A firm that hires out handling equipment wants an indoor transport robot with a touchscreen on a mast. Its customers are workshops, hospitals and small warehouses that move crates and loose goods between rooms. Hirers overload it, knock it against door frames and bring it back dirty. The hire counter must be able to change a battery or a damaged panel with hand tools.

The robot finds its own way among people, so ISO 3691-4 applies. It crosses ramps and works in halls and loading bays at 0 to 40 °C. One person must be able to push it aside when its battery is flat. The firm's docks are 48 V, 20 A. They press two contact shoes against the robot's rear, one above the other, 52 mm apart, with their middle 113 mm above the floor.

We need 200 a year. The maker is a builder of special machines with its own fabrication and assembly shop. Its regular suppliers cover moulding, casting, machining, sheet and tube work, printing, coating, electronics and drive parts.

| Need | Target or limit |
|---|---|
| Payload | 200 kg |
| Load space | one 600 × 400 mm crate standing flat, at most 350 mm above the floor |
| Size over everything | 950 long, 700 wide, 1,350 mm high |
| Turning on the spot | within 1,050 mm |
| Empty mass | at most 140 kg |
| Speed, laden, level | at least 5 km/h |
| Ramp, laden | 1 in 12, including both ends |
| Shift | 8 h, moving 60% of it, on 150 W average or less |
| Screen centre | 900 to 1,200 mm above the floor |
| Push or pull by hand at screen or panels | 150 N without falling over or lasting damage |
| Battery change | 15 minutes |
| Works cost | €10,000 |

**Design reasoning**

**What the floor and the load ask for**

I plan with 120 kg for the robot, so 320 kg laden, or 3,140 N. On a 1 in 12 ramp the slope takes 260 N and rolling drag at 2% another 63 N. That is 323 N at the tyres, or 12 N m on each of two 150 mm wheels.

Turning within 1,050 mm decides the layout. Two driven wheels on an axle through the middle of the body turn it about its own centre. A steered wheel at one end would swing the other end out. With an 800 × 600 mm body the rear corners, rounded to R95, are the farthest points at 462 mm, so the circle is 925 mm.

**Keeping the driven wheels on the floor**

Four casters carry the corners. If the drive wheels were also fixed to the frame, they would hang in the air at the foot of a ramp. The caster contacts lie 265 mm ahead of the axle and 315 mm behind it, so the floor there falls away by 265 × 315 / 580 / 12 = 12 mm. A linked frame that shares the payload with the drive wheels would give more grip, but it adds beams and pivots that I don't want to pay for or maintain. So the frame stands on its casters, and each drive wheel hangs on a sprung trailing arm with 13 mm of travel each way.

The spring is 3.5 mm wire, 44 mm across, with 9 coils: 2.56 N/mm, squeezed from 174 to 88 mm, gives 220 N. It acts 262 mm from the pivot and the wheel 170 mm, so it puts 340 N on the wheel. The module's own weight brings that to about 400 N. Much more would lift the empty robot off its casters, which keep only 1,177 − 800 = 377 N.

The pivot sits low, 60 mm up and 170 mm ahead. Braking therefore takes only 60/170 of its force off the wheels, and driving adds as much. A laden stop at 1 m/s² needs a friction of about 0.4, and the ramp 323 / (800 + 114) = 0.35.

**Drives that fit between the wheels**

A 400 W servo motor with brake and encoder is 168 mm long. The arm's inner face is 180 mm from the centre line, so an inline motor and gearbox on each side would collide. I use right-angle 15:1 wheel reducers and lay the motors lengthwise. They give 1.27 × 15 × 0.9 = 17 N m against the 12 needed, and 200 rpm, which is 1.57 m/s. The reducer is rated 44 N m against a 40 N m peak. Its output bearings take 2.5 kN against about 0.5 kN from the wheel.

The wheel runs 64 mm outside the arm. At full spring travel its 480 N twists the pivot with 31 N m. Two bronze bushes, 36 mm between centres in a 56 mm boss, take that as 0.85 kN each. The arm is 12 mm laser-cut steel, with the reducer's seat bored after welding.

**A frame from flat plate**

At 200 a year, laser-cut plate and sawn tube need no tooling. An 8 mm base plate lies 22 mm above the floor, and a crest leaves it 10 mm. Bent towers raise the caster seats to 100 mm. A square post stands on each tower, within 10 mm of its wheel's contact when driving forward, so payload goes almost straight down. In the hardest stop the front pair carries an estimated 2,020 N, about 103 kg each on casters rated 150.

On twelve posts and caps lies an 8 mm deck carrier. Its windows let the battery and the electronics tray lift out, and they save 12.6 kg. The deck is separate, 4 mm stainless, because hirers drag loads over it and paint would not last.

**Panels that will be dented**

Moulded covers would look good, but four moulds at perhaps €25,000 each, spread over 400 robots, add €250 to each one. With a cost target to meet, I leave that out. The covers are 1.5 mm steel, bent or rolled, then powder coated in four separate units. Each side panel comes off with two screws under the deck and two under its skirt. A wheel can then be drawn out sideways. A rubber safety edge wraps the nose on a rolled steel rail.

**Seeing people, and being seen**

The lying test piece of ISO 3691-4 is 200 mm high, so the scan plane lies at 150 mm, in a slot across the nose. At 2.2 m a tilt of 1.3° uses up the 50 mm in hand. The scanner therefore stands on three M8 studs, where one flat of the rear nuts tilts it by 0.15°. Stopping from 1.5 m/s takes 1.5² / 2 + 1.5 × 0.2 = 1.43 m, inside the 2.2 m field. Lamps behind blue acrylic show the sides.

**Mast**

The mast stands 280 mm ahead of the axle, which leaves 625 × 520 mm of deck behind it for the crate. A straight post would need a wedge bracket for the screen. I bend one 100 × 50 mm steel tube so that its top leans 19° and carries the screen flat on its back face. The navigation camera goes on top, above the cargo. Housing and head are machined aluminium, since 200 a year doesn't pay for a casting pattern and its machining.

**Power and cables**

Sixteen iron phosphate cells at 25 Ah hold 1,280 Wh. Standing ready takes 66 W. Driving laden at 1 m/s takes about 102 W more, so a 60% shift averages 127 W. The dock's shoes meet two copper strips on a laminate block, kept dead by a relay and a diode until docked. A small standby battery lifts the wheel brakes while a button under the screen is held.

Motor leads rise near the arm pivots in free loops, so they hardly move. Screen and camera leads run inside the mast. The rear cover's leads pass beside the battery, clear of its way out.

**Assembly and service**

The welded frame takes the drive modules from above, then pins, springs and casters. Floor units, scanner and carrier follow, then the tested electronics tray through its window, the mast on two dowels, the covers, the battery and its strap. Last, the deck slides forward round the mast. A battery change means eight deck screws, two strap screws and two plugs.

**Check**

- Payload: met, with the load's centre within 100 mm of the deck's middle and 250 mm above it. At that forward limit about 460 N m hold the rear casters down against 165 in the hardest stop.
- Crate and deck height: met, 625 × 520 mm at 300 mm, against 600 × 400 at 350.
- Size: met, 852 × 634 × 1,220 mm over bumper and stop button, within 950 × 700 × 1,350.
- Turning: met, 925 mm of 1,050.
- Mass: 120 kg planned. My tally of pieces runs about 6% over, still inside 140; to be weighed.
- Speed: met, 1.57 m/s or 5.7 km/h, against 5.
- Ramp: torque and travel are met; grip is to be tested. Going down laden, at a friction of 0.5, it brakes at only (340 + 63 − 260) / 320 = 0.45 m/s², so ramps are driven at 0.5 m/s. With 300 kg aboard, which hirers will try, only (340 + 82 − 342) / 420 = 0.19 m/s² is left. Protection against overload is therefore missed: load cells under the deck, not in the model yet, must be fitted and tried before release, to keep the robot from driving off with more than 200 kg. How they bear the 4 mm deck without letting it sag, and how the covers' rims follow if it rises, has to be worked out; the deck has 50 mm in hand.
- Shift and power: not shown. It takes 127 W and 80% of the pack when it moves at 1 m/s, but at a steady 5 km/h about 147 W and 92%, which leaves little in hand. The assumed 2% drag must be measured, and the pack sized for cold and ageing. Driven laden at 1 m/s without a pause, 80% of the pack lasts about 6 h.
- Screen: met, its face is centred at 1,055 mm, between 900 and 1,200.
- 150 N by hand: it doesn't fall, since tipping takes 1,177 × 0.255 / 1.05 = 286 N forwards and, with the casters turned inward, 1,177 × 0.175 / 1.05 = 196 N sideways. But about 100 N at the screen already nods the empty robot by 3° on its sprung wheels. Whether that will do has to be asked of the firm. Lasting damage to mast, screen and panels is to be tested.
- Battery change, pushing by hand, and heat at 40 °C with the floor fan: to be tested.
- Changing a panel with hand tools: met, four screws and the plugs once the deck is off.
- Charging at 0 °C: not shown; the pack's maker must say whether it takes 20 A.
- Dirt: not shown; the floor fan's open slots need a filter.
- Dock: met for place, strips 52 mm apart about 113 mm, and for current, 25 A parts against 20. The strips lie 2 mm deep in their block, so the shoes' size is still needed from the firm.
- ISO 3691-4: missed for reversing, which needs the second scanner described below. Ahead, scan height and field are set for it; the assessment is still to be done.
- Cost: not costed; bought parts and shop hours must be priced against €10,000 before release. Sheet covers, plate frame and bought wheels, reducers and casters serve it.

Two more weak spots remain. Grip doesn't grow with load: the wheels pull about 480 N, while a 5 mm sill asks some 760 N of the laden front casters from rest, so it needs a run-up. The firm must say whether its customers have such sills; if so, the linked frame is needed after all. The scanner looks forward only, so reversing is held to 0.3 m/s. Even then it could pin someone against a wall, and its rear corners swing out unwatched in turns, so no robot may go out on hire until a second safety scanner, which the model still lacks, watches the rear and has been tried. Its place near the battery and its price have to be worked out, and if it draws 4 W like the front one, a shift at a steady 5 km/h would come to about 152 W with the screen lit, over the limit. The 6 W screen must therefore go dark while the robot drives, which isn't in the model yet. That saves 6 / 0.9 × 0.6 = 4 W with the converter's loss and leaves about 148 W, still to be measured.

design.py (build123d, millimetres) builds the pieces and their assembly, and ends with product, the parts list, where each made piece names the folder of its shop programs. Its other words: bodies: what moves as one, the first standing still; joins: how the copies of a body hold; joints: a tree, each at 0 in the pose drawn; stops: copies that meet at the end of a range; couples: gears, screws, belts and cables; rolls: how it runs on the floor; springs: their two ends; cables: drawn only; order: each copy with the way it comes from, and how far; show: about six seconds of the product at work; along: threaded on before the wire is fixed; carries: the load of its use; yearly: how many are made in a year; spec: the ratings, loads, sizes and flows of such a product; drives: what moves each axis; tools: tool points with their payload. Part 1 of 4:

FILE: design.py
"""Indoor transport robot for 200 kg, with two drive wheels, four casters and a touchscreen mast.

The frame stands on the four casters. Each drive wheel hangs on a trailing arm, and a coil spring presses it to the floor.

+y is forward, +x the robot's right; the origin lies on the floor under the middle of the axle.
"""
from functools import cache
from math import cos, radians, sin, tan

from build123d import *


# ---------------------------------------------------------------- body and covers
BODY_L, BODY_W, DECK_Z, HEIGHT = 800, 600, 300, 1220
SIDE_X, END_Y = BODY_W / 2, BODY_L / 2
DECK_T, SKIN, SEAM = 4, 1.5, 1
RIM_Z, SKIRT_Z = DECK_Z - DECK_T, 35
REAR_R, REAR_SEAM_Y, RIM_W = 95, -298, 28
NOSE_X, NOSE_R, NOSE_SEAM_Y, NOSE_RIM_W = 296, 160, 186, 35
NOSE_CENTRE = (NOSE_X - NOSE_R, END_Y - NOSE_R)
DECK_STEP_Y = (150, 176)
SIDE_BEND_R, SIDE_NOTCH, SIDE_CORNER_R = 2.5, (7, 14), 10
SLOT_Z, SCAN_SLOT_H, SCAN_END_ANGLE = 206, 44, 23
SCAN_Z, MOUTH_Z, MOUTH_ANGLE = 150, 135, 50  # the slot deepens across the front, for a scan plane 50 under the top of ISO 3691-4's lying test piece
DEPTH_Z, DEPTH_WINDOW, ANTENNA_Z = 197, (18, 14), 258
WELL_Y, WELL_NOTCH_X, WELL_NOTCH_Y, WELL_NOTCH_Z = 322, 34, 372, 173  # the notches pass the scanner as the nose slides on
WELL_WALL = [(219, WELL_Y), (288, 276)]
WELL_Z = (MOUTH_Z - SKIN, SLOT_Z + SCAN_SLOT_H / 2)
DECK_SCREWS = [(s * x, y) for x, y in ((198, -280), (134, -355), (113, 352), (60, -77)) for s in (-1, 1)]
BUMPER_Z, BUMPER_H, BUMPER_T, BUMPER_END_Y = 80, 72, 21, 192
RAIL_H, RAIL_T, RAIL_END_Y = 40, 4, 200
RAIL_FRONT_X, RAIL_SIDE_Y, BUMPER_LEAD_X, BUMPER_LEAD_D = (-105, 0, 105), 218, -32, 8
TAB_T, TAB_W, TAB_REACH, TAB_LEG, TAB_HOLE = 2, 24, 62, 26, 52
SKIRT_TAB_Y, SKIRT_STEP_Z, SKIRT_TAB_END, SKIRT_THREAD = 170, 38, 20, 10

# side lights, as (y, z)
LIGHT_REAR_Y, LIGHT_BEND_W, LIGHT_R = -141, 9, 30
UPPER_Z, UPPER_W, UPPER_END_Y = 272, 12, 125
LOWER_Z, LOWER_W, LOWER_END_Y = 190, 22, 147
UPPER_LENS, LOWER_LENS, LENS_T = (23, UPPER_Z, 130, 8), (95, LOWER_Z, 90, 16), 3
TRIM_Y, TRIM_Z, TRIM_T, TRIM_RIB, LED_SLOT_W = (-162, 155), (170, 285), 7, 1, 5
TRIM_STUDS, STUD_L, SHORT_STUD_L, STUD_FLANGE, STUD_ROOM = [(-100, 235), (-153, 235)], 16, 10, 5.5, 7
PCB_T = 1.6
LED_BOARD, LED_HOLES, LED_PLUG = (100, 6, -25), [(-42, -18), (42, -18)], (25, -14)  # length, upper and lower edge
LED_STUDS = [(lens[0] + way * u, lens[1] + way * v) for lens, way in ((UPPER_LENS, 1), (LOWER_LENS, -1)) for u, v in LED_HOLES]

# rear fittings, as (x, z)
SWITCH_X, STOP_Z, KEY_Z, RESET_Z, SWITCH_HOLE = 142, 241, 196, 151, 22.3  # IEC 60947-5-1 holes
PORT_X, PORT_Z, PORT_SIZE, PORT_STUD = 152, 114, (48, 26), 34
DOCK_Z, DOCK_EYES, DOCK_STUD = 263, ((-20, 9), (0, 13), (20, 6)), 40
BLOCK_Z, BLOCK_W, BLOCK_H, BLOCK_T, BLOCK_R = 113, 140, 102, 18, 8
STRIP_L, STRIP_H, STRIP_T, STRIP_PITCH, STRIP_POCKET, STRIP_R = 104, 29, 10, 52, 12, 4
STRIP_SCREW_X, BLOCK_SCREWS, BLOCK_WINDOW, LUG_T = 30, (122, 84), (98, 72), 0.8
BLOCK_CHAMFER = 1.5
STRIP_THREAD, BLOCK_THREAD, SLEEVE_D, SLEEVE_HOLE = 6.5, 12, 6, 6.5  # sleeves carry current and clamping force from strip to lug
SILL_X, SILL_Z = 92, 48
SILL_T, NOSE_POST_X, NOSE_SCREW_Z, NOSE_THREAD = 4, 120, 124, 10

# ---------------------------------------------------------------- frame
PLATE_T, BASE_Z, BASE_INSET = 8, 22, 14
FLOOR_Z, CARRIER_Z = BASE_Z + PLATE_T, RIM_Z - PLATE_T
BRACKET_T = 3
CASTER_X, CASTER_Y, CASTER_H, CASTER_D, TRAIL, CASTER_HOLES = 200, 290, 100, 75, 25, 72
CASTER_PLATE, CASTER_PLATE_T = 90, 5
TOWER_ROOM, TOWER_OUT, TOWER_R, TOWER_CORNER = 76, 55, 10, 20
POST, POST_WALL, CAP = 30, 3, 40
CORNERS = [(1, 1, 0), (-1, 1, 90), (-1, -1, 180), (1, -1, 270)]
CORNER_POSTS = [(a * CASTER_X, b * CASTER_Y - POST / 2) for a, b, turn in CORNERS]
MIDDLE_POSTS = [(a * x, y) for a in (-1, 1) for x, y in ((255, -100), (145, -86), (255, 137))]
FRONT_POST_X, SEAT_CAP_X, SEAT_W, SEAT_SLOT = 95, 110, 272, (84, 46)  # the mast's seat lies on the two front posts
SEAT_Z = CARRIER_Z - 2 * PLATE_T
CORNER_POST_L, MIDDLE_POST_L, FRONT_POST_L = CARRIER_Z - 2 * PLATE_T - CASTER_H, CARRIER_Z - PLATE_T - FLOOR_Z, SEAT_Z - FLOOR_Z
# the battery, its strap with the units beside it, and the electronics tray lift out through their windows
CARRIER_WINDOWS = [(-116, 116, -350, -90), (-224, 224, -206, -120), (-218, 218, -64, 216)]
GEAR_WINDOW = (50, 118, -38, 14)  # in the base plate, for the reducer's head as the wheel drops
KEY_WAY_D = 12  # holes that let a hexagon key through

# ---------------------------------------------------------------- drive modules
# Each spring pushes with 220 N, which with the module's own weight puts 400 N on the wheel; 4.5 degrees are 13 mm up or down there, enough for the ends of a 1:12 ramp.
# The pivot lies low and far ahead, so that braking takes only a third of its force off the wheel: at 1 m/s2 with 200 kg the tyres need a friction of 0.4.
# With 200 kg centred 100 ahead of the axle and 250 above the deck, 460 N m hold the rear casters down against 165 N m in the hardest stop.
WHEEL_D, WHEEL_W, TRACK, TYRE_T = 150, 50, 500, 8
AXLE_Z = WHEEL_D / 2
RATIO, MOTOR_NM, MOTOR_RPM, EFFICIENCY = 15, 1.27, 3000, 0.9
ARM_X, ARM_T, ARM_R, PIVOT_Y, PIVOT_Z, PIVOT_R, SWING = 186, 12, 48, 170, 60, 26, 4.5
ARM_IN, ARM_OUT = ARM_X - ARM_T / 2, ARM_X + ARM_T / 2
TAIL_Y, TAIL_Z, ARM_ROOT = -112, 85, (-26, 42)
SPRING_X, SPRING_Y, SPRING_D, SPRING_WIRE, SPRING_COILS, SPRING_FREE, SPRING_L = 204, -92, 44, 3.5, 9, 174, 88
SPRING_FLANGE_D, SPRING_FLANGE_T, SPIGOT_D, SPIGOT_L, SPRING_SEAT_BORE = 50, 8, 36, 6, 22
SPRING_Z = TAIL_Z + SPRING_FLANGE_T
GUIDE_D, GUIDE_L, GUIDE_BORE, BUMP_L = 30, 45, 10.5, 15
ROD_D, ROD_L, NUT_10, WASHER_10 = 10, 250, 8.4, 2  # the rod is long enough to start its nut over the slack spring
FLANGE, PILOT, FLANGE_PCD, SHAFT_D, SHAFT_KEY = 60, 50, 70, 14, 5  # 60 mm servo flange
MOTOR_X, MOTOR_Y, MOTOR_L, BRAKE_L, ENCODER_L = 84, 64, 105, 38, 25
MOUNT, MOUNT_T, MOUNT_PILOT, MOUNT_PCD, BARREL_D = 70, 10, 64, 80, 62  # the reducer's flange, and the barrel that holds its output bearings inside the wheel
OUTPUT_D, OUTPUT_PCD, OUTPUT_THREAD, OUTPUT_PILOT_L = 50, 40, 12, 3  # ISO 9409-1-40-4-M6
HUB_X, HUB_WEB, HUB_RIM = (TRACK - WHEEL_W) / 2, 10, 7
PIN_D, PIN_GROOVE_D, BUSH_OD, BUSH_L, BUSH_FLANGE, BOSS_D, BOSS_L = 16, 12, 20, 20, 2, 32, 56
LUG_W, LUG_TENON, TENON_PLAY, SIDE_PLAY, BUSH_PRESS = 48, 24, 0.3, 0.5, 0.04
LUG_OFFSET = BOSS_L / 2 + BUSH_FLANGE + SIDE_PLAY + ARM_T / 2
PIN_L = 2 * LUG_OFFSET + ARM_T
KEEPER_HOLES = [(15, -12), (15, 12)]
BUFFER_Y, BUFFER_D, BUFFER_L, WASHER_8 = -75, 25, 15, 1.6

# ---------------------------------------------------------------- battery and electronics
BATTERY, BATTERY_Y, BATTERY_PLAY = (220, 250, 170), -220, 0.5  # it stands free between the tray's lips and the strap's legs
BATTERY_TOP = FLOOR_Z + BRACKET_T + BATTERY[2]
STRAP_Y, STRAP_W, STRAP_HOLE_X = -170, 40, 128
PAD, PAD_GAP = (120, 20, 4.5), 3  # foam under the strap, squeezed by a third
STRAP_Z = BATTERY_TOP + PAD_GAP
FAN_AT, SOUNDER_AT, FAN_HOLES = (253, -160), (-253, -160), 50
CHARGE_RELAY_AT, CHARGE_DIODE_AT, CHARGE_SIZE, CHARGE_HOLES = (-164, -163), (-203, -163), (36, 44, 50), 58
STANDBY_AT, STANDBY_SIZE, STANDBY_HOLES = (185, -163), (66, 52, 118), 66  # two tiers of 4 x 3 places, 58 x 44 x 102 in all, for 20 AA cells and their charger
IMU_AT, IMU_HOLES, RESISTOR_AT, RESISTOR_HOLES = (0, 0), 56, (0, 150), 110
SCANNER_Y, SCANNER_HOLES, SCANNER_EYE, DEPTH_HOLES = 338, 44, 61, 72
SCANNER_Z = SCAN_Z - SCANNER_EYE
# The scanner's plate is clamped between nuts on three studs. One flat of the rear nuts tilts it by 0.15 degrees; the plane has 1.3 to spare at the field's edge.
LEVEL_STUDS, LEVEL_STUD_L, LEVEL_T, LEVEL_EDGE, NUT_8, BALL_WASHER = [(-50, 368), (50, 368), (0, 288)], 85, 4, 14, 6.8, 5.6
SPACER_H, TRAY_T, TRAY_X, TRAY_Y, TRAY_LIP = 110, 2, 215, (-60, 212), 14
TRAY_Z = FLOOR_Z + SPACER_H + TRAY_T
TRAY_SPACERS = [(-140, -45), (140, -45), (-130, 198), (130, 198)]
DIN_Y, DIN_L, DIN_SCREWS = 8, 428, (-120, 0, 120)  # EN 60715, 35 x 7.5
DIN_UNITS = {"Breaker": (36, 72), "Charge breaker": (18, 72), "Main contactor": (45, 82), "Drive contactor": (45, 78), "Precharge relay": (18, 66), "Safety relay": (68, 90), "Brake relay": (18, 66),
             "Converter 24 V": (32, 84), "Converter 12 V": (32, 70), "Fuse block": (42, 56), "Key fuse": (8, 60), "End stop": (6, 36)}
DIN_ROW = ["End stop", "Breaker", "Charge breaker", "Key fuse", "Main contactor", "Precharge relay", "Drive contactor", "Drive contactor", "Fuse block",
           "Converter 12 V", "Converter 24 V", "Brake relay", "Safety relay", "End stop"]
DIN_X = [sum(DIN_UNITS[n][0] + 0.5 for n in DIN_ROW[:i]) + DIN_UNITS[name][0] / 2 - DIN_L / 2 + 1.5 for i, name in enumerate(DIN_ROW)]
DRIVE_X, DRIVE_Y, DRIVE_SIZE, DRIVE_HOLES = 185, 130, (40, 116, 80), 130
DRIVE_SOCKETS = {name: 12.5 * i - 50 for i, name in enumerate(("supply", "logic", "brake", "sto", "speed", "can", "resistor", "motor", "encoder"))}
COMPUTER_AT, COMPUTER_SIZE, COMPUTER_HOLES = (-72, 126), (122, 120, 52), (134, 80)
COMPUTER_SOCKETS = {name: 17 * i - 51 for i, name in enumerate(("supply", "head", "screen", "depth", "scanner", "router", "board"))}
ROUTER_AT, ROUTER_SIZE, ROUTER_HOLES = (72, 176), (96, 46, 26), 110
ROUTER_SOCKETS = {"computer": -28, "supply": 0, "antenna": 28}
BOARD_AT, BOARD_SIZE, BOARD_HOLES, STANDOFF_L = (82, 104), (140, 84), (130, 74), 10
BOARD_Z = TRAY_Z - TRAY_T + STANDOFF_L
BOARD_PLUGS = {"supply": (-48, -34), "charge": (-32, -34), "fan": (-18, -34), "sounder": (-4, -34), "dock": (12, -34), "battery": (29, -34), "safety": (47, -34),
               "light 1": (-48, 34), "light 2": (-35, 34), "light 3": (-22, 34), "light 4": (-9, 34), "computer": (7, 34), "can left": (26, 34), "can right": (45, 34),
               "imu": (56, 14), "start": (56, -12)}

# ---------------------------------------------------------------- mast, screen and head
MAST_W, MAST_D, MAST_WALL, MAST_CORNER, MAST_Y = 100, 50, 2.5, 5, 280
MAST_BACK, SCREEN_TILT = 5, 19
MAST_RUNS, MAST_RADII = (140, 242, 108), (3000, 200)
FOOT_SIZE, FOOT_SCREWS, FOOT_SLOT, FOOT_DOWEL = (168, 74), (136, 48), (70, 32), 8
SCREEN_W, SCREEN_H, SCREEN_T, SCREEN_R, SCREEN_EDGE, SCREEN_WALL, BEZEL_T, BACK_T = 244, 160, 20, 4, 1.5, 3, 2, 2
SCREEN_DROP = 80  # from the mast's end down to the middle of the screen
WINDOW, WINDOW_R, DISPLAY = (216, 132), 2.5, (222, 138)
CHIN_H, CHIN_D, CHIN_SET, CHIN_GAP, CHIN_CHAMFER, START_DROP, START_D = 62, 13, 5, 2.5, (28, 16), 35, 22
CHIN_SLOPE, CHIN_LIP, CHIN_SCREWS, CHIN_THREAD, LEAD_WAY = 30, (200, 44), (170, 0, (0, -30)), 9, (8, 7)
BACK_SCREWS, BACK_SCREW_V, BACK_HOLE_V, BACK_HOLE_D, DISPLAY_SCREWS, SHELL_SCREWS = 56, (-14, 46), 16, 25, (200, 110), (233, 149)
SHELL_THREAD, NUT_PLATE, DISPLAY_PLAY = 8, (72, 76, 5), 0.5
CAP_Z, PLATFORM, NECK_D = 1140, (106, 64, 8), 50
PLUG_L, PLUG_SCREW, PLUG_WALL, CAP_LEAD_Y, CAP_THREAD = 24, 13, 9, 2, 8.5
HEAD_H, HEAD_D, HEAD_LOW_D, HEAD_BAND, LID_T = 66, 122, 108, 22, 6
HEAD_BORE, HEAD_FLOOR, NECK_PCD, LID_PCD, LID_SPIGOT, CAMERA_PCD = 92, 6, 38, 107, 4, 64
HEAD_LEAD_D = 22  # passes a USB plug of 16 x 8
NECK_DOWEL, LID_DOWEL, CAMERA_DOWEL_R, DOWEL_IN = (4, 32), (3, 8), 23, 5  # they fix the camera's heading
GLASS_D, GLASS_T, LENS_HOLE, LID_THREAD, CAMERA_THREAD = 44, 2, 30, 9, 6
HEAD_Z = HEIGHT - HEAD_H

# ---------------------------------------------------------------- cargo: x, y, outside, inside, height
COILS = [(-78, 90, 272, 172, 110), (-72, -165, 230, 142, 122), (167, -50, 230, 136, 66)]

PITCH = {3: 0.5, 4: 0.7, 5: 0.8, 6: 1, 8: 1.25, 10: 1.5, 22: 1}
CLEAR = {3: 3.4, 4: 4.5, 5: 5.5, 6: 6.6, 8: 9}
LOOSE_4, WASHER_4 = 5.3, 0.8  # an M4 hole that takes up the play of welded and rolled work; ISO 7089
CLINCH = {4: (5.4, 7.9), 5: (6.4, 8.7)}
SUB = Mode.SUBTRACT


# ================================================================ drawing aids
def outline(points, plane=Plane.XY):
    """A closed sketch through (u, v) corners; a third number rounds that corner."""
    area = sum(a[0] * b[1] - b[0] * a[1] for a, b in zip(points, points[1:] + points[:1]))
    with BuildSketch(plane) as sketch:
        Polygon(*[p[:2] for p in (points if area > 0 else points[::-1])], align=None)
        for p in points:
            if len(p) > 2 and p[2]:
                fillet(sketch.vertices().sort_by_distance((p[0], p[1], 0))[0], p[2])
    return sketch.sketch


def both_sides(half):
    """The corners of the right half, and their mirror image."""
    return half + [(-p[0], *p[1:]) for p in reversed(half)]


def corners(u0, u1, v0, v1, r=0):
    return [(u0, v0, r), (u1, v0, r), (u1, v1, r), (u0, v1, r)]


def folded(line, t, r):
    """The section of a sheet t thick that lies left of the line, with bends of inside radius r."""
    p = [Vector(*q) for q in line]
    ways = [(b - a).normalized() for a, b in zip(p, p[1:])]
    near, far = [], []
    for q, a, b in zip(p, ways[:1] + ways, ways + ways[-1:]):
        turn = round(a.cross(b).Z, 6)
        o = q + Vector(-a.Y - b.Y, a.X + b.X) * (t / (1 + a.dot(b)))
        near.append((q.X, q.Y, r + t * (turn > 0) if turn else 0))
        far.append((o.X, o.Y, r + t * (turn < 0) if turn else 0))
    return near + far[::-1]


def grid(du, dv, at=(0, 0)):
    return [(at[0] + a * du / 2, at[1] + b * dv / 2) for a in ((-1, 1) if du else (0,)) for b in ((-1, 1) if dv else (0,))]


def circle(pcd, count, start=0):
    return [(pcd / 2 * cos(radians(start + 360 * i / count)), pcd / 2 * sin(radians(start + 360 * i / count))) for i in range(count)]


def prism(points, w0, w1, plane=Plane.XY, mode=Mode.ADD):
    """Extrudes an outline from w0 to w1 along the plane's normal."""
    extrude(outline(points, plane.offset(w0)), w1 - w0, dir=plane.z_dir, mode=mode)


def rounds(d, w0, w1, at=((0, 0),), plane=Plane.XY, mode=Mode.ADD):
    with BuildSketch(plane.offset(w0)) as sketch:
        with Locations(*at):
            Circle(d / 2)
    extrude(sketch.sketch, w1 - w0, dir=plane.z_dir, mode=mode)


def holes(d, w0, w1, at=((0, 0),), plane=Plane.XY):
    rounds(d, w0, w1, at, plane, SUB)


def slots(length, width, w0, w1, at=((0, 0),), plane=Plane.XY, mode=SUB, angle=0):
    with BuildSketch(plane.offset(w0)) as sketch:
        with Locations(*at):
            SlotOverall(length, width, rotation=angle)
    extrude(sketch.sketch, w1 - w0, dir=plane.z_dir, mode=mode)


def sunk_holes(size, at, plane, depth):
    """Clearance holes with a 90 degree seat for ISO 10642 heads, in the face that the plane lies on."""
    with Locations(*[plane.location * Pos(*p) for p in at]):
        CounterSinkHole(CLEAR[size] / 2, 1.12 * size, depth, counter_sink_angle=90)


def blind_threads(size, depth, at, plane):
    """Tapped holes into the face that the plane lies on, drilled two pitches deeper."""
    holes(size, -depth, 0, at, plane)
    holes(size - PITCH[size], -depth - 2 * PITCH[size], 0, at, plane)


def stud_holes(depth, at):
    """Holes for the M4 weld studs, with room for their flanges."""
    holes(LOOSE_4, -depth, 0, at)
    holes(STUD_ROOM, -1, 0, at)


def turned(points, plane=Plane.XY, mode=Mode.ADD):
    """Revolves (radius, height) corners about the plane's normal."""
    revolve(outline(points, Plane(plane.origin, plane.x_dir, -plane.y_dir)), Axis(plane.origin, plane.z_dir), mode=mode)


def ring_profile(bore, d, length, c):
    a, b = bore / 2, d / 2
    return [(a + c, 0), (b - c, 0), (b, c), (b, length - c), (b - c, length), (a + c, length), (a, length - c), (a, c)]


def plug(u, v, w, size=(12, 8), high=6, plane=Plane.XY):
    """A keyed plug seated in its socket."""
    a, b = size[0] / 2, size[1] / 2
    prism([(u - a, v - b), (u + a, v - b), (u + a, v + b - 1.5), (u + a - 1.5, v + b), (u - a, v + b)], w - 1, w + high, plane)


def facing(origin, normal, x_dir=(1, 0, 0)):
    return Plane(origin=origin, x_dir=x_dir, z_dir=normal)


FORWARD = facing((0, 0, 0), (0, 1, 0))
DOWN = facing((0, 0, 0), (0, 0, -1))


# ================================================================ places
def mast_path():
    """The mast's centre line from its foot, as (y, z): the start and end of each straight."""
    at, lean, points = Vector(0, 0), 0, []
    for run, radius, to in zip(MAST_RUNS, (*MAST_RADII, 0), (-MAST_BACK, SCREEN_TILT, SCREEN_TILT)):
        a, b = radians(lean), radians(to)
        points += [at, at + Vector(sin(a), cos(a)) * run]
        at = points[-1] + Vector(cos(a) - cos(b), sin(b) - sin(a)) * radius * (1 if to > lean else -1)
        lean = to
    return [(p.X, p.Y) for p in points]


MAST = Pos(0, MAST_Y, CARRIER_Z)
MAST_END = Pos(0, *mast_path()[-1]) * Rot(-SCREEN_TILT, 0, 0)
MAST_BACK_FACE = MAST_END * Pos(0, -MAST_D / 2, -SCREEN_DROP) * Rot(90, 0, 0)
MAST_FRONT_FACE = MAST_END * Pos(0, MAST_D / 2, -PLUG_SCREW) * Rot(-90, 0, 0)
SCREEN = MAST * MAST_BACK_FACE
CAP_H = CAP_Z - (MAST * MAST_END).position.Z
CAP_TOP = Rot(SCREEN_TILT, 0, 0) * Pos(0, CAP_H * tan(radians(SCREEN_TILT)), CAP_H)
NECK_TOP = CAP_TOP * Pos(0, 0, HEAD_Z - CAP_Z)
HEAD = MAST * MAST_END * NECK_TOP
LID = HEAD * Pos(0, 0, HEAD_H - LID_T)
CHIN = Pos(0, -SCREEN_H / 2, BACK_T + SCREEN_T) * Rot(SCREEN_TILT, 0, 0) * Pos(0, 0, -CHIN_SET)

SIDES = (-1, 1)
CORNER_NAMES = ["front right", "front left", "rear left", "rear right"]
ALONG_X = Rot(0, 90, 0)
ON_EDGE = Plane.YZ.location
FLIP = Rot(180, 0, 0)


def axial(side, x):
    """On the wheel's axis, x from the middle, with z pointing outward."""
    return Pos(side * x, 0, AXLE_Z) * Rot(0, 90 * side, 0)


def pivot(side, x):
    return Pos(0, PIVOT_Y, PIVOT_Z - AXLE_Z) * axial(side, x)


def motor(side):
    return Pos(side * MOTOR_X, MOTOR_Y, AXLE_Z) * Rot(90, 0, 0)


def rear(x, z, out=0):
    """On the rear cover's outer face, with z pointing out of it."""
    return Pos(x, -END_Y - out, z) * Rot(90, 0, 0)


def front(x, z, out=0):
    """On the nose's outer face, with z pointing out of it."""
    return Pos(x, END_Y + out, z) * Rot(-90, 0, 0)


def wall(side, y, z, inward=0):
    """On a side cover's inner face, with z pointing outward."""
    return Pos(side * (SIDE_X - SKIN - inward), y, z) * facing((0, 0, 0), (side, 0, 0), (0, side, 0)).location


def tab(x, y, heading, z=CARRIER_Z):
    return Pos(x, y, z) * Rot(0, 0, heading)


TABS = {"left": [tab(SKIN - SIDE_X, y, 0) for y in (-240, 170)],
        "right": [tab(SIDE_X - SKIN, y, 180) for y in (-240, 170)],
        "rear": [tab(s * 165, SKIN - END_Y, 90) for s in SIDES],
        "nose": [tab(s * (NOSE_X - SKIN), 212, 90 + 90 * s) for s in SIDES]}
TOP_TABS = [place for row in TABS.values() for place in row]
TOP_TAB_HOLES = [tuple((place * Pos(TAB_HOLE, 0, 0)).position)[:2] for place in TOP_TABS]
SKIRT_TABS = [tab(s * (SIDE_X - SKIN), b * SKIRT_TAB_Y, 90 + 90 * s, 0) for s in SIDES for b in SIDES]  # screwed to the base plate's edge from outside, under the skirt
SKIRT_SCREW_Z = BASE_Z + PLATE_T / 2
BASE_EDGES = [facing((s * (SIDE_X - BASE_INSET), 0, SKIRT_SCREW_Z - BASE_Z), (s, 0, 0), (0, s, 0)) for s in SIDES]
SKIRT_THREADS = grid(2 * SKIRT_TAB_Y, 0)
NOSE_SCREWS = [front(s * NOSE_POST_X, NOSE_SCREW_Z) for s in SIDES]
RAIL_PLACES = [Pos(x, END_Y - SKIN, BUMPER_Z) * Rot(90, 0, 0) for x in RAIL_FRONT_X] + [Pos(s * (NOSE_X - SKIN), RAIL_SIDE_Y, BUMPER_Z) * Rot(0, -90 * s, 0) for s in SIDES]
LED_PLACES = [wall(s, lens[0], lens[1], TRIM_T + PCB_T) * Rot(0, 0, turn) for s in SIDES for lens, turn in ((UPPER_LENS, 0), (LOWER_LENS, 180))]
REAR_STUDS = [(x, z) for at, reach in (((-PORT_X, PORT_Z), PORT_STUD), ((PORT_X, PORT_Z), PORT_STUD), ((0, DOCK_Z), DOCK_STUD)) for x, z in grid(2 * reach, 0, at)]
NOSE_STUDS = grid(2 * PORT_STUD, 0, (0, ANTENNA_Z))
STRIP_SCREWS = grid(2 * STRIP_SCREW_X, STRIP_PITCH)
FLOOR_UNIT_SCREWS = (grid(IMU_HOLES, 0, IMU_AT) + grid(0, RESISTOR_HOLES, RESISTOR_AT) + grid(FAN_HOLES, FAN_HOLES, SOUNDER_AT)
                     + grid(0, CHARGE_HOLES, CHARGE_RELAY_AT) + grid(0, CHARGE_HOLES, CHARGE_DIODE_AT) + grid(0, STANDBY_HOLES, STANDBY_AT))
BRACKET_SCREWS = grid(2 * STRAP_HOLE_X, 0, (0, STRAP_Y))
UNIT_SCREWS = [p for s in SIDES for p in grid(0, DRIVE_HOLES, (s * DRIVE_X, DRIVE_Y))] + grid(*COMPUTER_HOLES, COMPUTER_AT) + grid(ROUTER_HOLES, 0, ROUTER_AT)
TRAY_NUTS = UNIT_SCREWS + [(x, DIN_Y) for x in DIN_SCREWS]
LUGS = [(s, ARM_X + way * LUG_OFFSET) for s in SIDES for way in (-1, 1)]
BUFFERS, SPRINGS = grid(2 * ARM_X, 0, (0, BUFFER_Y)), grid(2 * SPRING_X, 0, (0, SPRING_Y))
SCANNER_SCREWS = grid(SCANNER_HOLES, SCANNER_HOLES, (0, SCANNER_Y))
BASE_THREADS = {4: FLOOR_UNIT_SCREWS + grid(FAN_HOLES, FAN_HOLES, FAN_AT), 6: TRAY_SPACERS + BRACKET_SCREWS + BUFFERS, 8: LEVEL_STUDS, ROD_D: SPRINGS}
POST_CAPS = CORNER_POSTS + MIDDLE_POSTS + grid(2 * SEAT_CAP_X, 0, (0, MAST_Y))
FOOT_DOWELS = grid(FOOT_SCREWS[0], 0)


# ================================================================ frame
def make_base_plate():
    side, end = SIDE_X - BASE_INSET, END_Y - BASE_INSET
    bay_x, bay_y = CASTER_X - TOWER_ROOM + 2, CASTER_Y - TOWER_ROOM + 2
    notch_x, notch_y, wheel_x, wheel_y = ARM_IN - MOUNT_T - 5, ARM_R + 8, HUB_X - 9, WHEEL_D / 2
    slot_x, slot_y = ARM_T / 2 + TENON_PLAY, LUG_TENON / 2 + TENON_PLAY
    quarter = [(notch_x, notch_y, 8), (wheel_x, notch_y, 6), (wheel_x, wheel_y, 6), (side, wheel_y, 8), (side, bay_y, 8), (bay_x, bay_y, 8), (bay_x, end, 8)]
    half = [(x, -y, r) for x, y, r in reversed(quarter)] + quarter
    with BuildPart() as part:
        prism(both_sides(half), 0, PLATE_T)
        for s, x in LUGS:
            prism(corners(s * x - slot_x, s * x + slot_x, PIVOT_Y - slot_y, PIVOT_Y + slot_y), 0, PLATE_T, mode=SUB)
        for s in SIDES:
            prism(corners(s * GEAR_WINDOW[0], s * GEAR_WINDOW[1], *GEAR_WINDOW[2:], 6), 0, PLATE_T, mode=SUB)
        slots(40, 9, 0, PLATE_T, [(FAN_AT[0] + dx, FAN_AT[1]) for dx in (-17, 0, 17)], angle=90)
        holes(12, 0, PLATE_T, grid(22, 22, SOUNDER_AT))
        for size, at in BASE_THREADS.items():
            holes(size, 0, PLATE_T, at)
        for edge in BASE_EDGES:
            blind_threads(4, SKIRT_THREAD, SKIRT_THREADS, edge)
        holes(KEY_WAY_D, 0, PLATE_T, grid(2 * MOTOR_X, 0, (0, MOTOR_Y - SET_SCREW_Z)))  # way to the motors' set screws
    return part.part


def make_caster_tower():
    out, start = TOWER_ROOM + PLATE_T, TOWER_ROOM - TOWER_R
    relief = start - PLATE_T
    leg = folded([(-TOWER_ROOM, FLOOR_Z - CASTER_H), (-TOWER_ROOM, 0), (-relief, 0)], PLATE_T, TOWER_R)
    with BuildPart() as part:
        prism([(-relief, -relief), (TOWER_OUT, -relief), (TOWER_OUT, TOWER_OUT - TOWER_CORNER, 8), (TOWER_OUT - TOWER_CORNER, TOWER_OUT, 8), (-relief, TOWER_OUT)], 0, PLATE_T)
        prism(leg, -TOWER_OUT, relief, Plane.XZ)
        prism(leg, -relief, TOWER_OUT, Plane.YZ)
        holes(8, 0, PLATE_T, grid(CASTER_HOLES, CASTER_HOLES))
    return part.part


def make_post(length):
    with BuildPart() as part:
        with BuildSketch():
            RectangleRounded(POST, POST, POST_WALL + 1)
            RectangleRounded(POST - 2 * POST_WALL, POST - 2 * POST_WALL, 1, mode=SUB)
        extrude(amount=length)
    return part.part


def make_corner_post():
    return make_post(CORNER_POST_L)


def make_middle_post():
    return make_post(MIDDLE_POST_L)


def make_front_post():
    return make_post(FRONT_POST_L)


def make_mast_seat():
    """The mast's foot stands on it between two post caps, on two dowels."""
    with BuildPart() as part:
        with BuildSketch():
            RectangleRounded(SEAT_W, FOOT_SIZE[1], 8)
            SlotOverall(*SEAT_SLOT, mode=SUB)
        extrude(amount=PLATE_T)
        holes(8, 0, PLATE_T, grid(*FOOT_SCREWS))
        holes(FOOT_DOWEL, 0, PLATE_T, FOOT_DOWELS)
        holes(KEY_WAY_D, 0, PLATE_T, grid(2 * SEAT_CAP_X, 0))  # room for the tap under the caps; they also vent the posts
    return part.part


def make_post_cap():
    with BuildPart() as part:
        with BuildSketch():
            RectangleRounded(CAP, CAP, 5)
            Circle(4, mode=SUB)
        extrude(amount=PLATE_T)
    return part.part


def make_pivot_lug():
    foot = FLOOR_Z - PIVOT_Z
    with BuildPart() as part:
        prism(both_sides([(LUG_TENON / 2, foot - PLATE_T + 2), (LUG_TENON / 2, foot), (LUG_W / 2, foot), (LUG_W / 2, LUG_W / 2, 10)]), -ARM_T / 2, ARM_T / 2)
        holes(PIN_D, -ARM_T, ARM_T)
        holes(5, -ARM_T, ARM_T, KEEPER_HOLES)
    return part.part


def make_sill():
    with BuildPart() as part:
        prism(folded([(0, 32), (0, 0), (36, 0)], SILL_T, SILL_T), -SILL_X - 16, SILL_X + 16, Plane.YZ)
        holes(4, -SILL_T, 0, grid(2 * SILL_X, 0, (0, SILL_Z - FLOOR_Z)), Plane.XZ)
    return part.part


NOSE_POST_EDGE = facing((0, NOSE_SCREW_Z - FLOOR_Z, 0), (1, 0, 0), (0, 1, 0))


def make_nose_post():
    """Backs the bumper, and takes a screw of the nose in its edge."""
    top = NOSE_SCREW_Z - FLOOR_Z + 7
    with BuildPart() as part:
        prism([(0, 0), (0, top), (-20, top, 5), (-48, 0)], -PLATE_T / 2, PLATE_T / 2)
        blind_threads(4, NOSE_THREAD, [(0, 0)], NOSE_POST_EDGE)
    return part.part


def make_battery_tray():
    end = BATTERY[1] / 2 + BATTERY_PLAY + BRACKET_T
    with BuildPart() as part:
        prism(folded([(-end, 30), (-end, 0), (end, 0), (end, 30)], BRACKET_T, BRACKET_T), -95, 95, Plane.YZ)
        prism(corners(-60, 60, -85, 85, 12), 0, BRACKET_T, mode=SUB)
    return part.part


def hat(inside, high, foot):
    """The section of a bridge that stands on two feet."""
    return folded([(-foot, 0), (-inside / 2, 0), (-inside / 2, high), (inside / 2, high), (inside / 2, 0), (foot, 0)], BRACKET_T, BRACKET_T)


def make_battery_strap():
    with BuildPart() as part:
        prism(hat(BATTERY[0] + 2 * BATTERY_PLAY, STRAP_Z - FLOOR_Z, STRAP_HOLE_X + 12), -STRAP_W / 2, STRAP_W / 2, Plane.XZ)
        holes(CLEAR[6], 0, BRACKET_T, grid(2 * STRAP_HOLE_X, 0))
    return part.part


def make_scanner_plate():
    (side, ahead), (_, behind) = LEVEL_STUDS[1:]
    with BuildPart() as part:
        prism(both_sides([(LEVEL_EDGE, behind - LEVEL_EDGE, 10), (side + LEVEL_EDGE, SCANNER_Y, 20), (side + LEVEL_EDGE, ahead + LEVEL_EDGE, 10)]), 0, LEVEL_T)
        holes(CLEAR[8], 0, LEVEL_T, LEVEL_STUDS)
        holes(CLEAR[4], 0, LEVEL_T, SCANNER_SCREWS)
    return part.part


def deck_plan(gap):
    """The opening inside the covers' rims, less a gap."""
    side, nose = SIDE_X - RIM_W - gap, NOSE_X - NOSE_RIM_W - gap
    return both_sides([(side, RIM_W + gap - END_Y, REAR_R - RIM_W - gap), (side, DECK_STEP_Y[0]), (nose, DECK_STEP_Y[1]), (nose, END_Y - NOSE_RIM_W - gap, NOSE_R - NOSE_RIM_W - gap)])


def mast_slot(size, gap):
    return corners(-size[0] / 2 - gap, size[0] / 2 + gap, MAST_Y - size[1] / 2 - gap, END_Y + 20, MAST_CORNER)


def make_deck_carrier():
    with BuildPart() as part:
        prism(deck_plan(3), 0, PLATE_T)
        prism(mast_slot(FOOT_SIZE, 2), 0, PLATE_T, mode=SUB)
        for window in CARRIER_WINDOWS:
            prism(corners(*window, 8), 0, PLATE_T, mode=SUB)
        holes(5, 0, PLATE_T, DECK_SCREWS)
        sunk_holes(8, POST_CAPS, Plane.XY.offset(PLATE_T), PLATE_T)
        sunk_holes(5, TOP_TAB_HOLES, Plane.XY.offset(PLATE_T), PLATE_T)
    return part.part


def make_electronics_tray():
    with BuildPart() as part:
        prism(folded([(TRAY_Y[0], TRAY_LIP), (TRAY_Y[0], 0), (TRAY_Y[1], 0), (TRAY_Y[1], TRAY_LIP)], TRAY_T, TRAY_T), -TRAY_X, TRAY_X, Plane.YZ)
        holes(CLEAR[6], 0, TRAY_T, TRAY_SPACERS)
        holes(CLINCH[4][0], 0, TRAY_T, TRAY_NUTS)
        holes(4.2, 0, TRAY_T, grid(*BOARD_HOLES, BOARD_AT))
    return part.part


# ================================================================ deck and covers
def make_deck():
    with BuildPart() as part:
        prism(deck_plan(SEAM), 0, DECK_T)
        prism(mast_slot((MAST_W, MAST_D), SEAM), 0, DECK_T, mode=SUB)
        sunk_holes(5, DECK_SCREWS, Plane.XY.offset(DECK_T), DECK_T)
    return part.part


def rear_band(width):
    end = REAR_SEAM_Y - SEAM / 2
    return folded([(-SIDE_X, end), (-SIDE_X, -END_Y), (SIDE_X, -END_Y), (SIDE_X, end)], width, REAR_R - width)


def nose_band(out, width, end=NOSE_SEAM_Y + SEAM / 2):
    """A band round the nose whose outer face stands so far out from the cover's."""
    x, y = NOSE_X + out, END_Y + out
    return folded([(x, end), (x, y), (-x, y), (-x, end)], width, NOSE_R + out - width)


def make_rear_cover():
    face = Plane.XZ.offset(END_Y)
    with BuildPart() as part:
        prism(rear_band(SKIN), SKIRT_Z, RIM_Z - SKIN)
        holes(SWITCH_HOLE, -SKIN, 0, [(SWITCH_X, z) for z in (STOP_Z, KEY_Z, RESET_Z)], face)
        slots(*PORT_SIZE, -SKIN, 0, grid(2 * PORT_X, 0, (0, PORT_Z)), face)
        for x, d in DOCK_EYES:
            holes(d, -SKIN, 0, [(x, DOCK_Z)], face)
        holes(LOOSE_4, -SKIN, 0, grid(2 * SILL_X, 0, (0, SILL_Z)), face)
        holes(CLEAR[5], -SKIN, 0, grid(*BLOCK_SCREWS, (0, BLOCK_Z)), face)
        prism(corners(-BLOCK_WINDOW[0] / 2, BLOCK_WINDOW[0] / 2, BLOCK_Z - BLOCK_WINDOW[1] / 2, BLOCK_Z + BLOCK_WINDOW[1] / 2, 6), -SKIN, 0, face, SUB)
    return part.part


def make_rear_rim():
    with BuildPart() as part:
        prism(rear_band(RIM_W), 0, SKIN)
    return part.part


def light_slot(gap=0):
    """The U of a side light, as (y, z), less a gap."""
    top, low, back = UPPER_Z + UPPER_W / 2 - gap, LOWER_Z - LOWER_W / 2 + gap, LIGHT_REAR_Y + gap
    under, over, inner = UPPER_Z - UPPER_W / 2 + gap, LOWER_Z + LOWER_W / 2 - gap, LIGHT_REAR_Y + LIGHT_BEND_W - gap
    upper_r, lower_r, inner_r = UPPER_W / 2 - 1 - gap, LOWER_W / 2 - 1 - gap, LIGHT_R - LIGHT_BEND_W + gap
    return [(UPPER_END_Y - gap, top, upper_r), (back, top, LIGHT_R - gap), (back, low, LIGHT_R - gap), (LOWER_END_Y - gap, low, lower_r),
            (LOWER_END_Y - gap, over, lower_r), (inner, over, inner_r), (inner, under, inner_r), (UPPER_END_Y - gap, under, upper_r)]


@cache
def make_right_cover():
    y0, y1 = REAR_SEAM_Y + SEAM / 2, NOSE_SEAM_Y - SEAM / 2
    notch_y, notch_z = y0 + SIDE_NOTCH[0], SKIRT_Z + SIDE_NOTCH[1]
    with BuildPart() as part:
        prism(folded([(SIDE_X, SKIRT_Z), (SIDE_X, RIM_Z), (NOSE_X - NOSE_RIM_W - 5, RIM_Z)], SKIN, SIDE_BEND_R), -y1, -y0, Plane.XZ)
        prism([(y0, DECK_Z), (y0, notch_z), (notch_y, notch_z, 3), (notch_y, SKIRT_Z), (y1, SKIRT_Z, SIDE_CORNER_R), (y1, DECK_Z)], 0, SIDE_X + 1, Plane.YZ, Mode.INTERSECT)
        prism(deck_plan(0), RIM_Z - 2 * SKIN, DECK_Z, mode=SUB)
        prism(light_slot(), SIDE_X - SKIN, SIDE_X, Plane.YZ, SUB)
    return part.part


def make_left_cover():
    with BuildPart() as part:
        add(make_right_cover())
        mirror(about=Plane.YZ, mode=Mode.REPLACE)
    return part.part


def nose_slot(angle, high):
    """Cuts a slot across the nose; the middles of its rounded ends lie so far round the two corners."""
    cx, cy = NOSE_CENTRE
    a = radians(angle)
    reach = NOSE_R + 60
    prism(both_sides([(cx, cy), (cx + reach * cos(a), cy + reach * sin(a)), (cx + reach * cos(a), cy + reach)]), SLOT_Z - high / 2, SLOT_Z + high / 2, mode=SUB)
    for s in SIDES:
        end = facing((s * cx, cy, SLOT_Z), (s * cos(a), sin(a), 0), (0, 0, 1))
        if high > SCAN_SLOT_H:
            slots(high, SCAN_SLOT_H, NOSE_R - 10, NOSE_R + 10, plane=end)
        else:
            holes(high, NOSE_R - 10, NOSE_R + 10, plane=end)


def nose_wall(low, high):
    """The nose between two heights, notched for its half of the scanner's slot."""
    prism(nose_band(0, SKIN), low, high)
    nose_slot(SCAN_END_ANGLE, SCAN_SLOT_H)


def make_nose_cover():
    with BuildPart() as part:
        nose_wall(SKIRT_Z, SLOT_Z)
        nose_slot(MOUTH_ANGLE, 2 * (SLOT_Z - MOUTH_Z))
        holes(BUMPER_LEAD_D, -END_Y, SKIN - END_Y, [(BUMPER_LEAD_X, BUMPER_Z)], Plane.XZ)
        holes(LOOSE_4, -END_Y, SKIN - END_Y, grid(2 * NOSE_POST_X, 0, (0, NOSE_SCREW_Z)), Plane.XZ)
        for place in RAIL_PLACES:
            holes(LOOSE_4, -SKIN, 0, plane=Plane(place))
    return part.part


def make_nose_band():  # rolled by itself and butt-welded on at both ends of the slot
    with BuildPart() as part:
        nose_wall(SLOT_Z, RIM_Z - SKIN)
        slots(*PORT_SIZE, -END_Y, SKIN - END_Y, [(0, ANTENNA_Z)], Plane.XZ)
    return part.part


def make_well_plate():  # floor and roof of the scanner's slot
    x, end = NOSE_X - SKIN, WELL_WALL[-1]
    with BuildPart() as part:
        prism(both_sides([(WELL_NOTCH_X, WELL_NOTCH_Y, 6), (WELL_NOTCH_X, WELL_Y), *WELL_WALL, (NOSE_X, end[1]), (NOSE_X, END_Y)]), 0, SKIN)
        prism(corners(-x, x, 0, END_Y - SKIN, NOSE_R - SKIN), 0, SKIN, mode=Mode.INTERSECT)
    return part.part


def make_well_wall():  # the back of the scanner's slot, which carries the depth camera
    face = Plane.XZ.offset(-WELL_Y)
    u, v = DEPTH_WINDOW[0] / 2, DEPTH_WINDOW[1] / 2
    with BuildPart() as part:
        prism(folded([(-x, y) for x, y in reversed(WELL_WALL)] + WELL_WALL, SKIN, SKIN), MOUTH_Z, WELL_Z[1])
        prism(corners(-WELL_NOTCH_X, WELL_NOTCH_X, SKIRT_Z, WELL_NOTCH_Z, 6), -SKIN, 0, face, SUB)
        prism(corners(-u, u, DEPTH_Z - v, DEPTH_Z + v, 2), -SKIN, 0, face, SUB)
        holes(CLEAR[3], -SKIN, 0, grid(DEPTH_HOLES, 0, (0, DEPTH_Z)), face)
    return part.part


def make_nose_rim():
    with BuildPart() as part:
        prism(nose_band(0, NOSE_RIM_W), 0, SKIN)
        prism(corners(-MAST_W / 2, MAST_W / 2, MAST_Y + MAST_D / 2 + SEAM, END_Y - 10), 0, SKIN)  # fills the deck's slot ahead of the mast
    return part.part


def make_cover_tab():
    with BuildPart() as part:
        prism(folded([(TAB_REACH, 0), (0, 0), (0, -TAB_LEG)], TAB_T, TAB_T), -TAB_W / 2, TAB_W / 2, Plane.XZ)
        holes(CLINCH[5][0], -TAB_T, 0, [(TAB_HOLE, 0)])
    return part.part

def make_skirt_tab():
    step = BASE_INSET - 2 * SKIN
    with BuildPart() as part:
        prism(folded([(0, SKIRT_STEP_Z + TAB_LEG), (0, SKIRT_STEP_Z), (step, SKIRT_STEP_Z), (step, SKIRT_TAB_END)], SKIN, SKIN), -TAB_W / 2, TAB_W / 2, Plane.XZ)
        holes(LOOSE_4, step, step + SKIN, [(0, SKIRT_SCREW_Z)], Plane.YZ)
    return part.part


def make_bumper_rail():
    with BuildPart() as part:
        prism(nose_band(RAIL_T, RAIL_T, RAIL_END_Y), -RAIL_H / 2, RAIL_H / 2)
        holes(BUMPER_LEAD_D, -END_Y - RAIL_T, -END_Y, [(BUMPER_LEAD_X, 0)], Plane.XZ)
        for place in RAIL_PLACES:
            holes(4, -SKIN - RAIL_T, -SKIN, plane=Plane(Pos(0, 0, -BUMPER_Z) * place))
    return part.part


def make_bumper():
    with BuildPart() as part:
        with BuildLine():
            FilletPolyline((NOSE_X, BUMPER_END_Y), (NOSE_X, END_Y), (-NOSE_X, END_Y), (-NOSE_X, BUMPER_END_Y), radius=NOSE_R)
        section = [(NOSE_X, -BUMPER_H / 2), (NOSE_X + BUMPER_T, 4 - BUMPER_H / 2, 9), (NOSE_X + BUMPER_T, BUMPER_H / 2 - 4, 12), (NOSE_X, BUMPER_H / 2)]
        sweep(outline(section, Plane.XZ.offset(-BUMPER_END_Y)))
        prism(nose_band(RAIL_T, RAIL_T + 1, RAIL_END_Y - 1), -RAIL_H / 2 - 0.2, RAIL_H / 2 + 0.2, mode=SUB)
        for place in RAIL_PLACES:
            holes(7, -SKIN - RAIL_T - 3, -SKIN, plane=Plane(Pos(0, 0, -BUMPER_Z) * place))
    return part.part


@cache
def make_right_trim():
    with BuildPart() as part:
        prism(corners(*TRIM_Y, *TRIM_Z, 8), -TRIM_T, 0)
        prism(light_slot(0.6), 0, TRIM_RIB)
        for y, z, length, width in (UPPER_LENS, LOWER_LENS):
            slots(length, width, TRIM_RIB - LENS_T, TRIM_RIB, [(y, z)])
            slots(length - 4, LED_SLOT_W, -TRIM_T, 0, [(y, z)])
        stud_holes(TRIM_T, TRIM_STUDS + LED_STUDS)
    return part.part


def make_left_trim():
    with BuildPart() as part:
        add(make_right_trim())
        mirror(about=Plane.YZ, mode=Mode.REPLACE)
    return part.part


def make_lens(lens):
    with BuildPart() as part:
        with BuildSketch():
            SlotOverall(lens[2] - 0.3, lens[3] - 0.3)
        extrude(amount=LENS_T)
    return part.part


def make_upper_lens():
    return make_lens(UPPER_LENS)


def make_lower_lens():
    return make_lens(LOWER_LENS)


def make_light_board():
    with BuildPart() as part:
        prism(corners(-LED_BOARD[0] / 2, LED_BOARD[0] / 2, LED_BOARD[2], LED_BOARD[1]), 0, PCB_T)
        holes(LOOSE_4, 0, PCB_T, LED_HOLES)
    return part.part


def make_control_board():
    with BuildPart() as part:
        with BuildSketch():
            Rectangle(*BOARD_SIZE)
            with Locations(*grid(*BOARD_HOLES)):
                Circle(1.6, mode=SUB)
        extrude(amount=PCB_T)
    return part.part


def make_charging_block():
    with BuildPart() as part:
        with BuildSketch():
            RectangleRounded(BLOCK_W, BLOCK_H, BLOCK_R)
        extrude(amount=BLOCK_T)
        chamfer(part.edges().group_by(Axis.Z)[-1], BLOCK_CHAMFER)
        with BuildSketch(Plane.XY.offset(BLOCK_T)):
            with Locations(*grid(0, STRIP_PITCH)):
                RectangleRounded(STRIP_L + 1, STRIP_H + 1, STRIP_R)
        extrude(amount=-STRIP_POCKET, mode=SUB)
        holes(SLEEVE_HOLE, 0, BLOCK_T, STRIP_SCREWS)
        blind_threads(5, BLOCK_THREAD, grid(*BLOCK_SCREWS), DOWN)
    return part.part


def make_charging_strip():
    with BuildPart() as part:
        with BuildSketch():
            RectangleRounded(STRIP_L, STRIP_H, STRIP_R)
        extrude(amount=STRIP_T)
        blind_threads(4, STRIP_THREAD, grid(2 * STRIP_SCREW_X, 0), DOWN)
    return part.part


# ================================================================ drive modules
MOUNT_HOLES, OUTPUT_HOLES, OUTPUT_DOWEL = circle(MOUNT_PCD, 4, 45), circle(OUTPUT_PCD, 4, 45), (OUTPUT_PCD / 2, 0)


def make_swing_arm():
    """Pivot ahead, the reducer's seat in the middle, and a tail that carries the spring's seat and meets the buffer after the whole swing."""
    a = radians(SWING)
    pivot_v, nose, knee = PIVOT_Z - AXLE_Z, PIVOT_Y + PIVOT_R, PIVOT_Y - PIVOT_R
    under = round(pivot_v + (FLOOR_Z + BUFFER_L - PIVOT_Z + (PIVOT_Y - BUFFER_Y + BUFFER_D / 2) * tan(a)) * cos(a), 1)
    ledge, ledge_end = TAIL_Z - AXLE_Z, SPRING_Y + SPRING_FLANGE_D / 2 + 5
    with BuildPart() as part:
        with BuildSketch():
            Circle(ARM_R)
            add(outline([(0, ARM_ROOT[0]), (knee, pivot_v - PIVOT_R, 60), (nose, pivot_v - PIVOT_R, PIVOT_R - 1), (nose, pivot_v + PIVOT_R, PIVOT_R - 1), (knee, pivot_v + PIVOT_R, 60), (0, ARM_ROOT[1])]))
            add(outline([(0, under), (0, ARM_ROOT[1]), (ledge_end, ledge, 10), (TAIL_Y, ledge, 2), (TAIL_Y, under, 8)]))
        extrude(amount=ARM_T / 2, both=True)
        holes(BOSS_D + 0.4, -ARM_T, ARM_T, [(PIVOT_Y, pivot_v)])
        r = MOUNT_PILOT / 2
        turned([(0, -ARM_T / 2), (r + 0.5, -ARM_T / 2), (r, 0.5 - ARM_T / 2), (r, ARM_T / 2 - 0.5), (r + 0.5, ARM_T / 2), (0, ARM_T / 2)], mode=SUB)
        holes(CLEAR[5], -ARM_T, ARM_T, MOUNT_HOLES)
    return part.part


def spring_flange(bore):
    """The section of a flange with the spigot that centres the spring, from the bore round to the spigot's tip."""
    r, spigot, top = SPRING_FLANGE_D / 2, SPIGOT_D / 2, SPRING_FLANGE_T + SPIGOT_L
    return [(bore / 2, 0), (r - 0.5, 0), (r, 0.5), (r, SPRING_FLANGE_T - 0.5), (r - 0.5, SPRING_FLANGE_T), (spigot, SPRING_FLANGE_T), (spigot, top - 1), (spigot - 1, top)]


def make_spring_seat():
    """Welded on the arm's tail; its bore clears the rod through the whole swing."""
    with BuildPart() as part:
        turned(spring_flange(SPRING_SEAT_BORE) + [(SPRING_SEAT_BORE / 2, SPRING_FLANGE_T + SPIGOT_L)])
    return part.part


def make_spring_guide():
    """The spring's upper seat, set by the nuts on the rod; its nose backs the bump stop."""
    r, end = GUIDE_D / 2, SPRING_FLANGE_T + GUIDE_L
    with BuildPart() as part:
        turned(spring_flange(GUIDE_BORE) + [(r, SPRING_FLANGE_T + SPIGOT_L + 4), (r, end - 1), (r - 1, end), (GUIDE_BORE / 2, end)])
    return part.part


def make_wheel_spring():
    return make_tube(SPRING_D - 2 * SPRING_WIRE, SPRING_D, SPRING_L)


def make_ring(bore, d, length, edge=0.5):
    with BuildPart() as part:
        turned(ring_profile(bore, d, length, edge))
    return part.part


def make_pivot_boss():
    return make_ring(BUSH_OD, BOSS_D, BOSS_L)


HUB_D = WHEEL_D - 2 * TYRE_T


def make_wheel_hub():
    """The bought wheel's iron core; its web seats on the reducer's flange in the middle of the tread."""
    rim, inside, pilot, seat = HUB_D / 2, HUB_D / 2 - HUB_RIM, OUTPUT_D / 2, WHEEL_W / 2
    near, far = seat - OUTPUT_PILOT_L, seat + HUB_WEB
    with BuildPart() as part:
        turned([(inside + 1, 0), (rim, 0), (rim, WHEEL_W), (inside + 1, WHEEL_W), (inside, far, 3), (10, far), (10, seat), (pilot, seat), (pilot, near + 0.5), (pilot + 0.5, near), (inside, near, 3)])
        holes(CLEAR[6], seat, far, OUTPUT_HOLES)
        holes(6, seat, far, [OUTPUT_DOWEL])
    return part.part


def make_tyre():
    with BuildPart() as part:
        turned([(HUB_D / 2, 0), (WHEEL_D / 2, 0, 3), (WHEEL_D / 2, WHEEL_W, 3), (HUB_D / 2, WHEEL_W)])
    return part.part


PIN_FIT_D, PIN_GROOVE_W, PIN_HEAD, PIN_CENTRE = PIN_D - 0.04, BRACKET_T + 0.4, 5, 3


def make_pivot_pin():
    r, end = PIN_FIT_D / 2, PIN_L + PIN_GROOVE_W + PIN_HEAD
    with BuildPart() as part:
        turned([(0, PIN_CENTRE), (PIN_CENTRE * tan(radians(30)), 0), (r - 1, 0), (r, 1), (r, PIN_L), (PIN_GROOVE_D / 2, PIN_L), (PIN_GROOVE_D / 2, PIN_L + PIN_GROOVE_W), (r, PIN_L + PIN_GROOVE_W), (r, end), (0, end)])
    return part.part


def make_keeper_plate():
    with BuildPart() as part:
        prism(corners(PIN_GROOVE_D / 2 + 0.4, LUG_W / 2, -21, 21, 3), 0, BRACKET_T)
        holes(CLEAR[5], 0, BRACKET_T, KEEPER_HOLES)
    return part.part


def make_buffer():
    with BuildPart() as part:
        rounds(BUFFER_D, 0, BUFFER_L)
        rounds(6, -PLATE_T, 0)
    return part.part


def make_tube(bore, d, length):
    with BuildPart() as part:
        rounds(d, 0, length)
        holes(bore, 0, length)
    return part.part


def make_bush():
    r = (BUSH_OD + BUSH_PRESS) / 2  # r7 in H7
    with BuildPart() as part:
        turned([(PIN_D / 2, -BUSH_L), (r - 0.5, -BUSH_L), (r, 0.5 - BUSH_L), (r, 0), (13, 0), (13, BUSH_FLANGE), (PIN_D / 2 + 0.5, BUSH_FLANGE), (PIN_D / 2, BUSH_FLANGE - 0.5)])
    return part.part


GEAR_Z, OUTPUT_Z = MOTOR_X - ARM_IN, TRACK / 2 - ARM_IN
BARREL_Z = OUTPUT_Z - OUTPUT_PILOT_L - 2
INPUT = facing((0, 0, GEAR_Z), (0, 1, 0))
SQUARE = corners(-FLANGE / 2, FLANGE / 2, -FLANGE / 2, FLANGE / 2, 4)
FLANGE_HOLES = circle(FLANGE_PCD, 4, 45)
SET_SCREW_Z, SET_SCREW_L, INPUT_HUB_D = 17, 6, 28
SET_SCREW = facing((0, 0, SET_SCREW_Z), (0, 1, 0))


def make_reducer_case():
    with BuildPart() as part:
        prism(corners(-MOUNT / 2, MOUNT / 2, -MOUNT / 2, MOUNT / 2, 5), -MOUNT_T, 0)
        turned([(0, BARREL_Z), (BARREL_D / 2 - 1, BARREL_Z), (BARREL_D / 2, BARREL_Z - 1), (BARREL_D / 2, ARM_T + 2), (MOUNT_PILOT / 2, ARM_T), (MOUNT_PILOT / 2, 0), (FLANGE / 2 - 1, 0), (FLANGE / 2 - 1, GEAR_Z), (0, GEAR_Z)])
        prism(SQUARE, GEAR_Z - FLANGE / 2, GEAR_Z + FLANGE / 2)
        rounds(PILOT, 0, MOTOR_Y, plane=INPUT)
        prism(SQUARE, MOTOR_Y - 12, MOTOR_Y, INPUT)
        holes(5, -MOUNT_T, 0, MOUNT_HOLES)
        holes(5, MOTOR_Y - 12, MOTOR_Y, FLANGE_HOLES, INPUT)
        prism(corners(-23, 23, -23, 23), GEAR_Z - 23, GEAR_Z + 23, mode=SUB)
        turned([(0, BARREL_Z), (OUTPUT_D / 2 + 0.05, BARREL_Z), (OUTPUT_D / 2 + 0.05, 29.9), (15.05, 29.9), (15.05, -13.8), (23, -13.8), (23, -60.2), (7.05, -60.2), (7.05, GEAR_Z), (0, GEAR_Z)], mode=SUB)
        turned([(0, 0), (8.05, 0), (8.05, 29.8), (16, 29.8), (16, MOTOR_Y - 3.5), (PILOT / 2, MOTOR_Y - 3.5), (PILOT / 2, MOTOR_Y), (0, MOTOR_Y)], INPUT, SUB)
        holes(7, -PILOT, PILOT, [(MOTOR_Y - SET_SCREW_Z, GEAR_Z)], Plane.YZ)  # way to the set screw
    return part.part


def make_reducer_output():
    """Output flange with the inner rings of its bearings, planet carriers and bevel wheel."""
    r = OUTPUT_D / 2
    with BuildPart() as part:
        turned([(0, OUTPUT_Z), (r - 0.5, OUTPUT_Z), (r, OUTPUT_Z - 0.5), (r, 30), (15, 30), (15, -14), (22, -14), (22, -60), (7, -60), (7, GEAR_Z + 20), (19.5, GEAR_Z + 20), (12.5, GEAR_Z + 13), (0, GEAR_Z + 13)])
        holes(6, OUTPUT_Z - OUTPUT_THREAD, OUTPUT_Z, OUTPUT_HOLES)
        holes(6, OUTPUT_Z - 8, OUTPUT_Z, [OUTPUT_DOWEL])
    return part.part
